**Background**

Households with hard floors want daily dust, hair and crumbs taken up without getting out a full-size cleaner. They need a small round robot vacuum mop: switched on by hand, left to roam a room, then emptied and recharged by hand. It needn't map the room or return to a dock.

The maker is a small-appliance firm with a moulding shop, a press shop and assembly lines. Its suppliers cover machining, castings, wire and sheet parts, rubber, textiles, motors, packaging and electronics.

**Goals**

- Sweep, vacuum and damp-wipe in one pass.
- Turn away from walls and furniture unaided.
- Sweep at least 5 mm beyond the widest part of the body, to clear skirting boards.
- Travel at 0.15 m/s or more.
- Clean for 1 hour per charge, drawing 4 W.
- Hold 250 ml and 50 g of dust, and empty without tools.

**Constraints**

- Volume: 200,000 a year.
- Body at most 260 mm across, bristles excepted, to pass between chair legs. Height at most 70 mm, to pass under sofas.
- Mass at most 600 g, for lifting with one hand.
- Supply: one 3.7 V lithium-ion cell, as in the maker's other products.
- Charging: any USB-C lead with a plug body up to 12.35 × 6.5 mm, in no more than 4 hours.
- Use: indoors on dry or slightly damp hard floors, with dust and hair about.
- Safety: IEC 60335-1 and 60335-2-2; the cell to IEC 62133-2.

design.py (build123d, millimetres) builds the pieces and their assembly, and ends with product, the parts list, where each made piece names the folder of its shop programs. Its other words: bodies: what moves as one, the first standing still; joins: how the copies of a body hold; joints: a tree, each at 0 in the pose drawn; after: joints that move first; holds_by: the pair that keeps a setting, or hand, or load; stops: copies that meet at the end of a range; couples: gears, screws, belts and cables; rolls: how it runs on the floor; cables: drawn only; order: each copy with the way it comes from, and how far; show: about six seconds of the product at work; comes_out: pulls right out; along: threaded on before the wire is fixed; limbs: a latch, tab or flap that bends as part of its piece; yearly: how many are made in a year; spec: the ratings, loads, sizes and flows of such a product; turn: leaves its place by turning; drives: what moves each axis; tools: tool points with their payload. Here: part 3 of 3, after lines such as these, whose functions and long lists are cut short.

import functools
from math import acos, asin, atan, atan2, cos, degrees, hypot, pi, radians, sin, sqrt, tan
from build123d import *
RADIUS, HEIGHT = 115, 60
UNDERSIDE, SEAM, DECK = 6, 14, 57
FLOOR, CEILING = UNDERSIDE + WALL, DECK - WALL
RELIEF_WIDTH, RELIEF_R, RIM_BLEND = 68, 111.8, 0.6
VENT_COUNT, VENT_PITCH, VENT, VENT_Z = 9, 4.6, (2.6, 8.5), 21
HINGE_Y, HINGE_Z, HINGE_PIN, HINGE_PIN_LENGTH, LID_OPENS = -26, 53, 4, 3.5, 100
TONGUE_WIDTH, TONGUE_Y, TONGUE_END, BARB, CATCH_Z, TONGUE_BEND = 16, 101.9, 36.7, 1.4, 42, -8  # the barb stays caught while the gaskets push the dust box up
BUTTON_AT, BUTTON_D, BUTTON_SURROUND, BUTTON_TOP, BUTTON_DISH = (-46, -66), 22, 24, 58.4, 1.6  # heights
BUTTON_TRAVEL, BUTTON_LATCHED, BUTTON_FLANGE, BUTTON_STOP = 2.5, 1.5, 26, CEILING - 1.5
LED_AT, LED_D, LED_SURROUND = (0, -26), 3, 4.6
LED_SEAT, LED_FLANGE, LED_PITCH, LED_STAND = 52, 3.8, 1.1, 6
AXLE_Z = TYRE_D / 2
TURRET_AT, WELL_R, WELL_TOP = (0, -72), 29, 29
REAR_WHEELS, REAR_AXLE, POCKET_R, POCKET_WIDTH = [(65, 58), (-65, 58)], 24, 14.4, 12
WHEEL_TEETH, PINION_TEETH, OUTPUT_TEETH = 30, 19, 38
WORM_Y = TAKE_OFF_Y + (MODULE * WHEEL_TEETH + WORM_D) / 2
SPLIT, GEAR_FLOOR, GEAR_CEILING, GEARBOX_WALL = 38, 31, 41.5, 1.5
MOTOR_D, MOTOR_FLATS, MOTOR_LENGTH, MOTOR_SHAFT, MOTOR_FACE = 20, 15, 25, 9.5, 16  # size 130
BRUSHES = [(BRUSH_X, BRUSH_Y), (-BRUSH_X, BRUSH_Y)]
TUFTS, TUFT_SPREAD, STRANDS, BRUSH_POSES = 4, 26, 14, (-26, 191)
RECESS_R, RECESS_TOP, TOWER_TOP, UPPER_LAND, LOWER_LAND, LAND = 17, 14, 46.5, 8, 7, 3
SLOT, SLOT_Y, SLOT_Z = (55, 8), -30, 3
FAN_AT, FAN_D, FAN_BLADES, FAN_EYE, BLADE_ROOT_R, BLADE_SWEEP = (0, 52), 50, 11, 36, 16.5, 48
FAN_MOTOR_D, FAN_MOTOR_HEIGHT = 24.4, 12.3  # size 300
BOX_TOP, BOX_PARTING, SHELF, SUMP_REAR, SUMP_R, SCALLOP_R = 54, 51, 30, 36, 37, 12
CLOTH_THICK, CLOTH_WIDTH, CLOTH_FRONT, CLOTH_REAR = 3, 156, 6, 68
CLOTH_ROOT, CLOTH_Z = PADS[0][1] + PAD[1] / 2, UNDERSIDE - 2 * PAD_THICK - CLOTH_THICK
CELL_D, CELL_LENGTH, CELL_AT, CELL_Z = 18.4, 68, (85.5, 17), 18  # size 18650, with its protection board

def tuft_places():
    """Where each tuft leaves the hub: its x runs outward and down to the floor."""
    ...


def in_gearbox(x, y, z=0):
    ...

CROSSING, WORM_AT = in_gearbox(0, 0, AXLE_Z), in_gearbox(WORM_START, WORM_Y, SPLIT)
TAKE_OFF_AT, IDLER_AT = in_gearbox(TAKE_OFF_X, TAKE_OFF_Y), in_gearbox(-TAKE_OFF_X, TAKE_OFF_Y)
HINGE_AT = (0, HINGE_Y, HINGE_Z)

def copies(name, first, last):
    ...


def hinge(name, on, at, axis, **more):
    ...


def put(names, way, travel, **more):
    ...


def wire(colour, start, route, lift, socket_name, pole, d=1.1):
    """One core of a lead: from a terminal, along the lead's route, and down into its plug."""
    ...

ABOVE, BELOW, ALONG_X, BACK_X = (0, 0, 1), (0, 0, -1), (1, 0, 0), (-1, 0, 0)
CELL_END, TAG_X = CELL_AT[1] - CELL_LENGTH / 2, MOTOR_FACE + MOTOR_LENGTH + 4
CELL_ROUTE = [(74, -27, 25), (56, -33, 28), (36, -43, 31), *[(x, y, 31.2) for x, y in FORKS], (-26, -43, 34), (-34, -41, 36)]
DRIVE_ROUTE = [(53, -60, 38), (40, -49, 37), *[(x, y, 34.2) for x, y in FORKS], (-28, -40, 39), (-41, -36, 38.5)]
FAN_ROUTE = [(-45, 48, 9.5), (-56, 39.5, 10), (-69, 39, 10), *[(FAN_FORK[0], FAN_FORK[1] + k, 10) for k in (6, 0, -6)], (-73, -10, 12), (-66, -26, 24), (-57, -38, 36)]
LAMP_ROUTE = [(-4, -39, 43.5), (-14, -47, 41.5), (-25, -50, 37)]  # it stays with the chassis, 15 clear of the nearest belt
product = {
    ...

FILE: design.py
    "joins": [
        ["Worm-1", "Drive rotor-1", "press"], ["Worm wheel-1", "Worm wheel shaft-1", "press"], ["Take off gear-1", "Worm wheel shaft-1", "press"],
        ["Take off gear-2", "Idler shaft-1", "press"], ["Output gear-1", "Centre shaft-1", "press"], ["Mitre gear-1", "Centre shaft-1", "press"],
        ["Mitre gear-2", "Drive axle-1", "press"], ["Impeller-1", "Fan rotor-1", "press"],
        ["Fan motor-1", "Chassis-1", "press"],  # on straight crush ribs, and under two hooks; the drafted ring behind the ribs stands clear
        *[[f"Drive wheel-{k}", "Drive axle-1", "press"] for k in (1, 2)],
        *[[f"Tyre-{k}", f"Drive wheel-{k}", "press"] for k in (1, 2)],
        *[[f"Tyre-{k + 2}", f"Rear wheel-{k}", "press"] for k in (1, 2)],
        *[[f"Rear axle-{k}", "Chassis-1", "snap"] for k in (1, 2)],
        *[[f"Tuft-{k + 1}", f"Brush hub-{k // TUFTS + 1}", "press"] for k in range(2 * TUFTS)],  # each is driven in on a staple that bites the hub
        ["Indicator-1", "Nozzle-1", "glue"],
        ["Button-1", "Plunger-1", "press"],  # a push-on cap; its flange under the deck is what keeps it
        ["Box cover-1", "Dust box-1", "snap"], ["Filter frame-1", "Dust box-1", "snap"],
        ["Fan gasket-1", "Fan cover-1", "glue"], ["Inlet gasket-1", "Nozzle-1", "glue"], ["Cell pad-1", "Cell-1", "glue"],
        *[[f"Hook pad-{k}", "Chassis-1", "glue"] for k in (1, 2)],
        *[[f"Loop pad-{k}", "Mop cloth-1", "sew"] for k in (1, 2)],  # the cloth peels off at the pads, and has no joint
        *[[part, "Board-1", "solder"] for part in ["Switch-1", "Cell socket-1", "Lamp socket-1", *copies("Socket", 1, 2)]],
        ["Cell plug-1", "Cell socket-1", "press"], ["Lamp plug-1", "Lamp socket-1", "press"], *[[f"Plug-{k}", f"Socket-{k}", "press"] for k in (1, 2)],  # keyed plugs with a friction lock
    ],
    "joints": [
        hinge("turret", "frame", CROSSING, ABOVE, holds_by="load"),
        hinge("wheels", "turret", CROSSING, ALONG_X),
        hinge("centre shaft", "frame", in_gearbox(0, 0, WELL_TOP), ABOVE),
        hinge("worm wheel", "frame", (*TAKE_OFF_AT[:2], SPLIT), ABOVE),
        hinge("idler", "frame", (*IDLER_AT[:2], GEAR_CEILING), ABOVE),
        hinge("worm", "frame", in_gearbox(MOTOR_FACE, WORM_Y, SPLIT), ALONG_X),
        hinge("left brush", "frame", (*BRUSHES[0], RECESS_TOP), ABOVE),
        hinge("right brush", "frame", (*BRUSHES[1], RECESS_TOP), ABOVE),
        hinge("left rear wheel", "frame", (*REAR_WHEELS[0], AXLE_Z), ALONG_X),
        hinge("right rear wheel", "frame", (*REAR_WHEELS[1], AXLE_Z), ALONG_X),
        hinge("fan", "frame", (*FAN_AT, FLOOR + FAN_MOTOR_HEIGHT), ABOVE),
        hinge("lid", "frame", HINGE_AT, ALONG_X, range=[0, LID_OPENS], holds_by="hand", after={"tongue": TONGUE_BEND}),
        {"name": "button", "type": "slide", "on": "frame", "moves": "button", "at": [*BUTTON_AT, DECK], "axis": BELOW, "range": [0, BUTTON_TRAVEL], "holds_by": ["Switch-1", "Plunger-1"]},
        {"name": "dust box", "type": "slide", "on": "frame", "moves": "dust box", "at": [*FAN_AT, BOX_TOP], "axis": ABOVE, "range": [0, 55], "comes_out": True, "holds_by": "hand", "after": {"tongue": TONGUE_BEND, "lid": LID_OPENS}},  # the shut lid holds it down
    ],
    "limbs": [
        {"name": "tongue", "of": "Lid-1", "box": [[-TONGUE_WIDTH, TONGUE_Y - 3, TONGUE_END - 1], [TONGUE_WIDTH, TONGUE_Y + 3, CEILING - 0.5]], "at": [0, TONGUE_Y - 0.7, CEILING - 0.5], "axis": ALONG_X, "range": [TONGUE_BEND, 0]},
        {"name": "mop", "of": "Mop cloth-1", "box": [[-CLOTH_WIDTH, CLOTH_ROOT + 2, -1], [CLOTH_WIDTH, CLOTH_REAR + 1, CLOTH_THICK + 1]], "at": [0, CLOTH_ROOT + 2, CLOTH_THICK / 2], "axis": ALONG_X, "range": [0, 3]},  # its tail rides over the floor
    ],
    "stops": [
        {"joint": "lid", "at": 0, "between": ["Lid-1", "Top shell-1"]}, {"joint": "lid", "at": LID_OPENS, "between": ["Lid-1", "Top shell-1"]},
        {"joint": "button", "at": 0, "between": ["Button-1", "Top shell-1"]}, {"joint": "button", "at": BUTTON_TRAVEL, "between": ["Plunger-1", "Switch-1"]},
        {"joint": "dust box", "at": 0, "between": ["Dust box-1", "Chassis-1"]},
    ],
    # Power runs from the worm to the wheels; the first three couples count back from the wheels
    "couples": [
        {"follows": "centre shaft", "drive": "wheels", "ratio": 1, "between": ["Mitre gear-1", "Mitre gear-2"]},  # a differential: the shaft turns by wheels plus turret
        {"follows": "worm wheel", "drive": "centre shaft", "ratio": -OUTPUT_TEETH / PINION_TEETH, "between": ["Worm wheel-1", "Output gear-1"]},
        {"follows": "worm", "drive": "worm wheel", "ratio": WHEEL_TEETH, "between": ["Worm-1", "Worm wheel-1"]},
        {"follows": "idler", "drive": "worm wheel", "ratio": -1, "between": ["Take off gear-2", "Take off gear-1"]},
        {"follows": "left brush", "drive": "worm wheel", "between": ["Brush pulley-1", "Take off gear-1"], "belt": "Belt-1"},
        {"follows": "right brush", "drive": "idler", "between": ["Brush pulley-2", "Take off gear-2"], "belt": "Belt-2"},
    ],
    # The drive motor gives 1.2 mN m, and 4 when stalled. Gears and bearings are greased: the worm, 30 to 1 at 48 %, gives 17 mN m, of which the brushes take 4.7.
    # The rest, 2 to 1 at 80 %, makes 20 mN m at the axle. Rolling and the damp mop take 4; the turret swings at 6 on a dusty floor and at 14 on a clean one.
    # The same motor turns the brushes and swings the turret, which have no drives of their own.
    "drives": [
        {"joint": "wheels", "by": ["Drive motor-1", "Drive rotor-1"], "rated": 0.02, "peak": 0.07, "speed": 750},
        {"joint": "fan", "by": ["Fan motor-1", "Fan rotor-1"], "rated": 0.001, "peak": 0.003, "speed": 60000},
    ],
    "tools": [{"on": "Dust box-1", "at": [0, 0, SHELF], "payload_kg": 0.05}],
    "rolls": {"along": [0, -1, 0], "wheels": [["wheels", "Tyre-1", "Tyre-2"], ["left rear wheel", "Tyre-3"], ["right rear wheel", "Tyre-4"]], "driven_by": "wheels"},
    # Drive motor: MOSFET Q1, shunt R10, socket J3, red and black lead. Fan motor: MOSFET Q2, shunt R11, socket J4, red and black lead.
    # Indicator: socket J5, white, red and blue lead; the charger lights it red on charge and blue when full, and Q3 blue while the robot runs.
    # Thermistor in the cell: yellow core to BT1 and the charger.
    # The button's switch SW1 feeds the controller U2, which feeds both gates; let out, it stops both motors.
    # U2 also stops them, until the button is let out and pressed again: with USB plugged in, with the cell under 3.2 V, or after 2 s over 0.9 A in either shunt.
    "cables": [
        *[wire(colour, [(CELL_AT[0] + 1.3 * k, CELL_END, CELL_Z + 4), (CELL_AT[0] + 1.3 * k, CELL_END - 3, CELL_Z + 4)], CELL_ROUTE, 1.2 * k, "cell", 1 - k) for colour, k in (("yellow", -1), ("black", 0), ("red", 1))],
        *[wire(colour, [in_gearbox(TAG_X + reach, WORM_Y + k * MOTOR_FLATS / 2, SPLIT) for reach in (0, 2)], DRIVE_ROUTE, 0.6 * k, "drive", (k + 1) // 2) for colour, k in (("red", 1), ("black", -1))],
        *[wire(colour, [(x, FAN_AT[1] + 0.7 * k, FLOOR + 1.2) for x in (-FAN_MOTOR_D / 2 - 2, -24, -35)], FAN_ROUTE, 0.6 * k, "fan", (k + 1) // 2) for colour, k in (("red", 1), ("black", -1))],
        *[wire(colour, [(LED_PITCH * k, LED_AT[1], LED_SEAT - 4), (LED_PITCH * k, LED_AT[1], LED_SEAT - 5), (0.9 * k, LED_AT[1] - 3.2, 43.5), (0.9 * k, LED_AT[1] - 7, 43.2)], LAMP_ROUTE, 0.9 * k, "lamp", k + 1, 0.8)
          for colour, k in (("red", -1), ("white", 0), ("blue", 1))],
    ],
    "order": [
        {"put": ["Chassis-1"]},
        {"group": "output", "steps": [{"put": ["Centre shaft-1"]}, put("Output gear-1", ABOVE, 15)]},
        {"group": "worm wheel", "steps": [{"put": ["Worm wheel shaft-1"]}, put("Worm wheel-1", BELOW, 15)]},

        {"group": "drive motor", "steps": [{"put": ["Drive motor-1", "Drive rotor-1"]}, put("Worm-1", BACK_X, 12)]},
        {"group": "gearbox cover", "steps": [{"put": ["Gearbox cover-1"]}, put("Idler shaft-1", BELOW, 20), put("Take off gear-2", ABOVE, 10)]},
        {"group": "gearbox", "steps": [
            {"put": ["Gearbox case-1"]}, put("@output", ABOVE, 25), put("@worm wheel", ABOVE, 25), put("@drive motor", ABOVE, 25),
            put("@gearbox cover", ABOVE, 20), put(copies("Screw", 1, 3), ABOVE, 20), put("Take off gear-1", ABOVE, 10)]},
        put("@gearbox", ABOVE, 35), put(copies("Screw", 4, 5), ABOVE, 25),
        put("Turret-1", BELOW, 25), put("Mitre gear-1", BELOW, 20),
        {"group": "axle", "steps": [
            {"put": ["Drive axle-1"]}, put("Mitre gear-2", BACK_X, 20), put("Drive wheel-1", ALONG_X, 15), put("Drive wheel-2", BACK_X, 15),
            put("Tyre-1", ALONG_X, 15), put("Tyre-2", BACK_X, 15)]},
        put("@axle", BELOW, 25), put("Turret cap-1", BELOW, 15), put(copies("Screw", 6, 7), BELOW, 20),
        *[step for k in (1, 2) for step in (
            {"group": f"rear wheel {k}", "steps": [{"put": [f"Rear wheel-{k}"]}, put(f"Tyre-{k + 2}", ALONG_X, 15), put(f"Rear axle-{k}", ALONG_X, 25)]},
            put(f"@rear wheel {k}", BELOW, 25))],
        put("Scraper-1", ABOVE, 50), put("Clamp strip-1", ABOVE, 45), put(copies("Screw", 27, 29), ABOVE, 45),
        {"group": "nozzle", "steps": [{"put": ["Nozzle-1"]}, put("Inlet gasket-1", (0, 1, 0), 10), put("Indicator-1", ABOVE, 10)]},
        put("@nozzle", ABOVE, 50), put(copies("Screw", 8, 9), ABOVE, 45),
        put(["Fan motor-1", "Fan rotor-1"], ABOVE, 45), put("Impeller-1", ABOVE, 40), put("Fan cover-1", ABOVE, 40),
        put(copies("Screw", 10, 13), ABOVE, 35), put("Fan gasket-1", ABOVE, 25),
        {"group": "cell", "steps": [{"put": ["Cell-1"]}, put("Cell pad-1", (0, 1, 0), 10)]},
        put("@cell", ABOVE, 45), put("Cell strap-1", ABOVE, 35), put(copies("Screw", 14, 15), ABOVE, 40),
        {"group": "board", "steps": [{"put": ["Board-1"]}, put(["Switch-1", "Plunger-1"], ABOVE, 10), put(["Cell socket-1", "Lamp socket-1", *copies("Socket", 1, 2)], ABOVE, 20)]},
        put("@board", ABOVE, 35), put(copies("Screw", 16, 17), ABOVE, 40), put(["Cell plug-1", "Lamp plug-1", *copies("Plug", 1, 2)], ABOVE, 30),
        put(copies("Brush pulley", 1, 2), ABOVE, 45),
        *[{"group": f"brush {k + 1}", "steps": [
            {"put": [f"Brush hub-{k + 1}"]},
            *[put(f"Tuft-{k * TUFTS + n + 1}", tuple((Rot(0, 0, BRUSH_POSES[k]) * spot).x_axis.direction), 12) for n, spot in enumerate(tuft_places())]]} for k in (0, 1)],
        put("Belt-1", ABOVE, 10), put("Belt-2", ABOVE, 10),  # stretched over the flanges
        put("Button-1", ABOVE, 25),
        {"group": "top", "steps": [
            {"put": ["Top shell-1"]}, put("Disc-1", ABOVE, 10), put(copies("Short screw", 1, 2), BELOW, 45),
            put("Front rim-1", ABOVE, 50), put("Rear rim-1", ABOVE, 50), put(copies("Screw", 20, 26), BELOW, 45),
            {"put": ["Lid-1"], "turn": {"at": HINGE_AT, "axis": ALONG_X, "angle": 30}, "path": [[0, 12, 0], [0, 0, 25]]},
            put("Hinge keeper-1", BELOW, 45), put(copies("Screw", 30, 31), BELOW, 45)]},
        {"group": "dust box", "steps": [{"put": ["Dust box-1"]}, put("Filter-1", ABOVE, 25), put("Filter frame-1", ABOVE, 25), put("Box cover-1", ABOVE, 10)]},
        put("@dust box", ABOVE, 50),
        put("@top", ABOVE, 50), put(copies("Case screw", 1, 6), BELOW, 55),
        put("@brush 1", BELOW, 15), put("@brush 2", BELOW, 15), put(copies("Screw", 18, 19), BELOW, 15),
        put(copies("Hook pad", 1, 2), BELOW, 10),
        {"group": "mop", "steps": [{"put": ["Mop cloth-1"]}, put(copies("Loop pad", 1, 2), ABOVE, 10)]},
        put("@mop", BELOW, 10),
    ],
    "show": [
        {"move": {"button": BUTTON_TRAVEL}, "seconds": 0.25},
        {"light": True, "move": {"button": BUTTON_LATCHED}, "seconds": 0.15},
        {"light": True, "move": {"wheels": 1080, "fan": 3600}, "seconds": 1.8, "steady": True},
        {"light": True, "move": {"turret": 360, "fan": 7200}, "seconds": 1.2},  # the motor and the brushes run on while the turret swings
        {"move": {"button": BUTTON_TRAVEL}, "seconds": 0.15},
        {"move": {"button": 0}, "seconds": 0.25},
        {"move": {"tongue": TONGUE_BEND}, "seconds": 0.2},
        {"move": {"lid": LID_OPENS}, "seconds": 1},
        {"move": {"tongue": 0, "dust box": 55}, "seconds": 1},
    ],
    "spec": {
        "size": [2 * RADIUS, 2 * RADIUS, HEIGHT],
        "grams": 500,
        "loads": [{"joint": "wheels", "newton_metres": 0.03}],  # the tyres slip at 0.02 to 0.03
        "volts": 3.7, "watts": 4, "run_hours": 1,
        "flows": [{"of": "air", "in": [0, SLOT_Y, SLOT_Z + 2], "out": [0, RELIEF_R - 6, VENT_Z], "bore": 4}],
    },
}
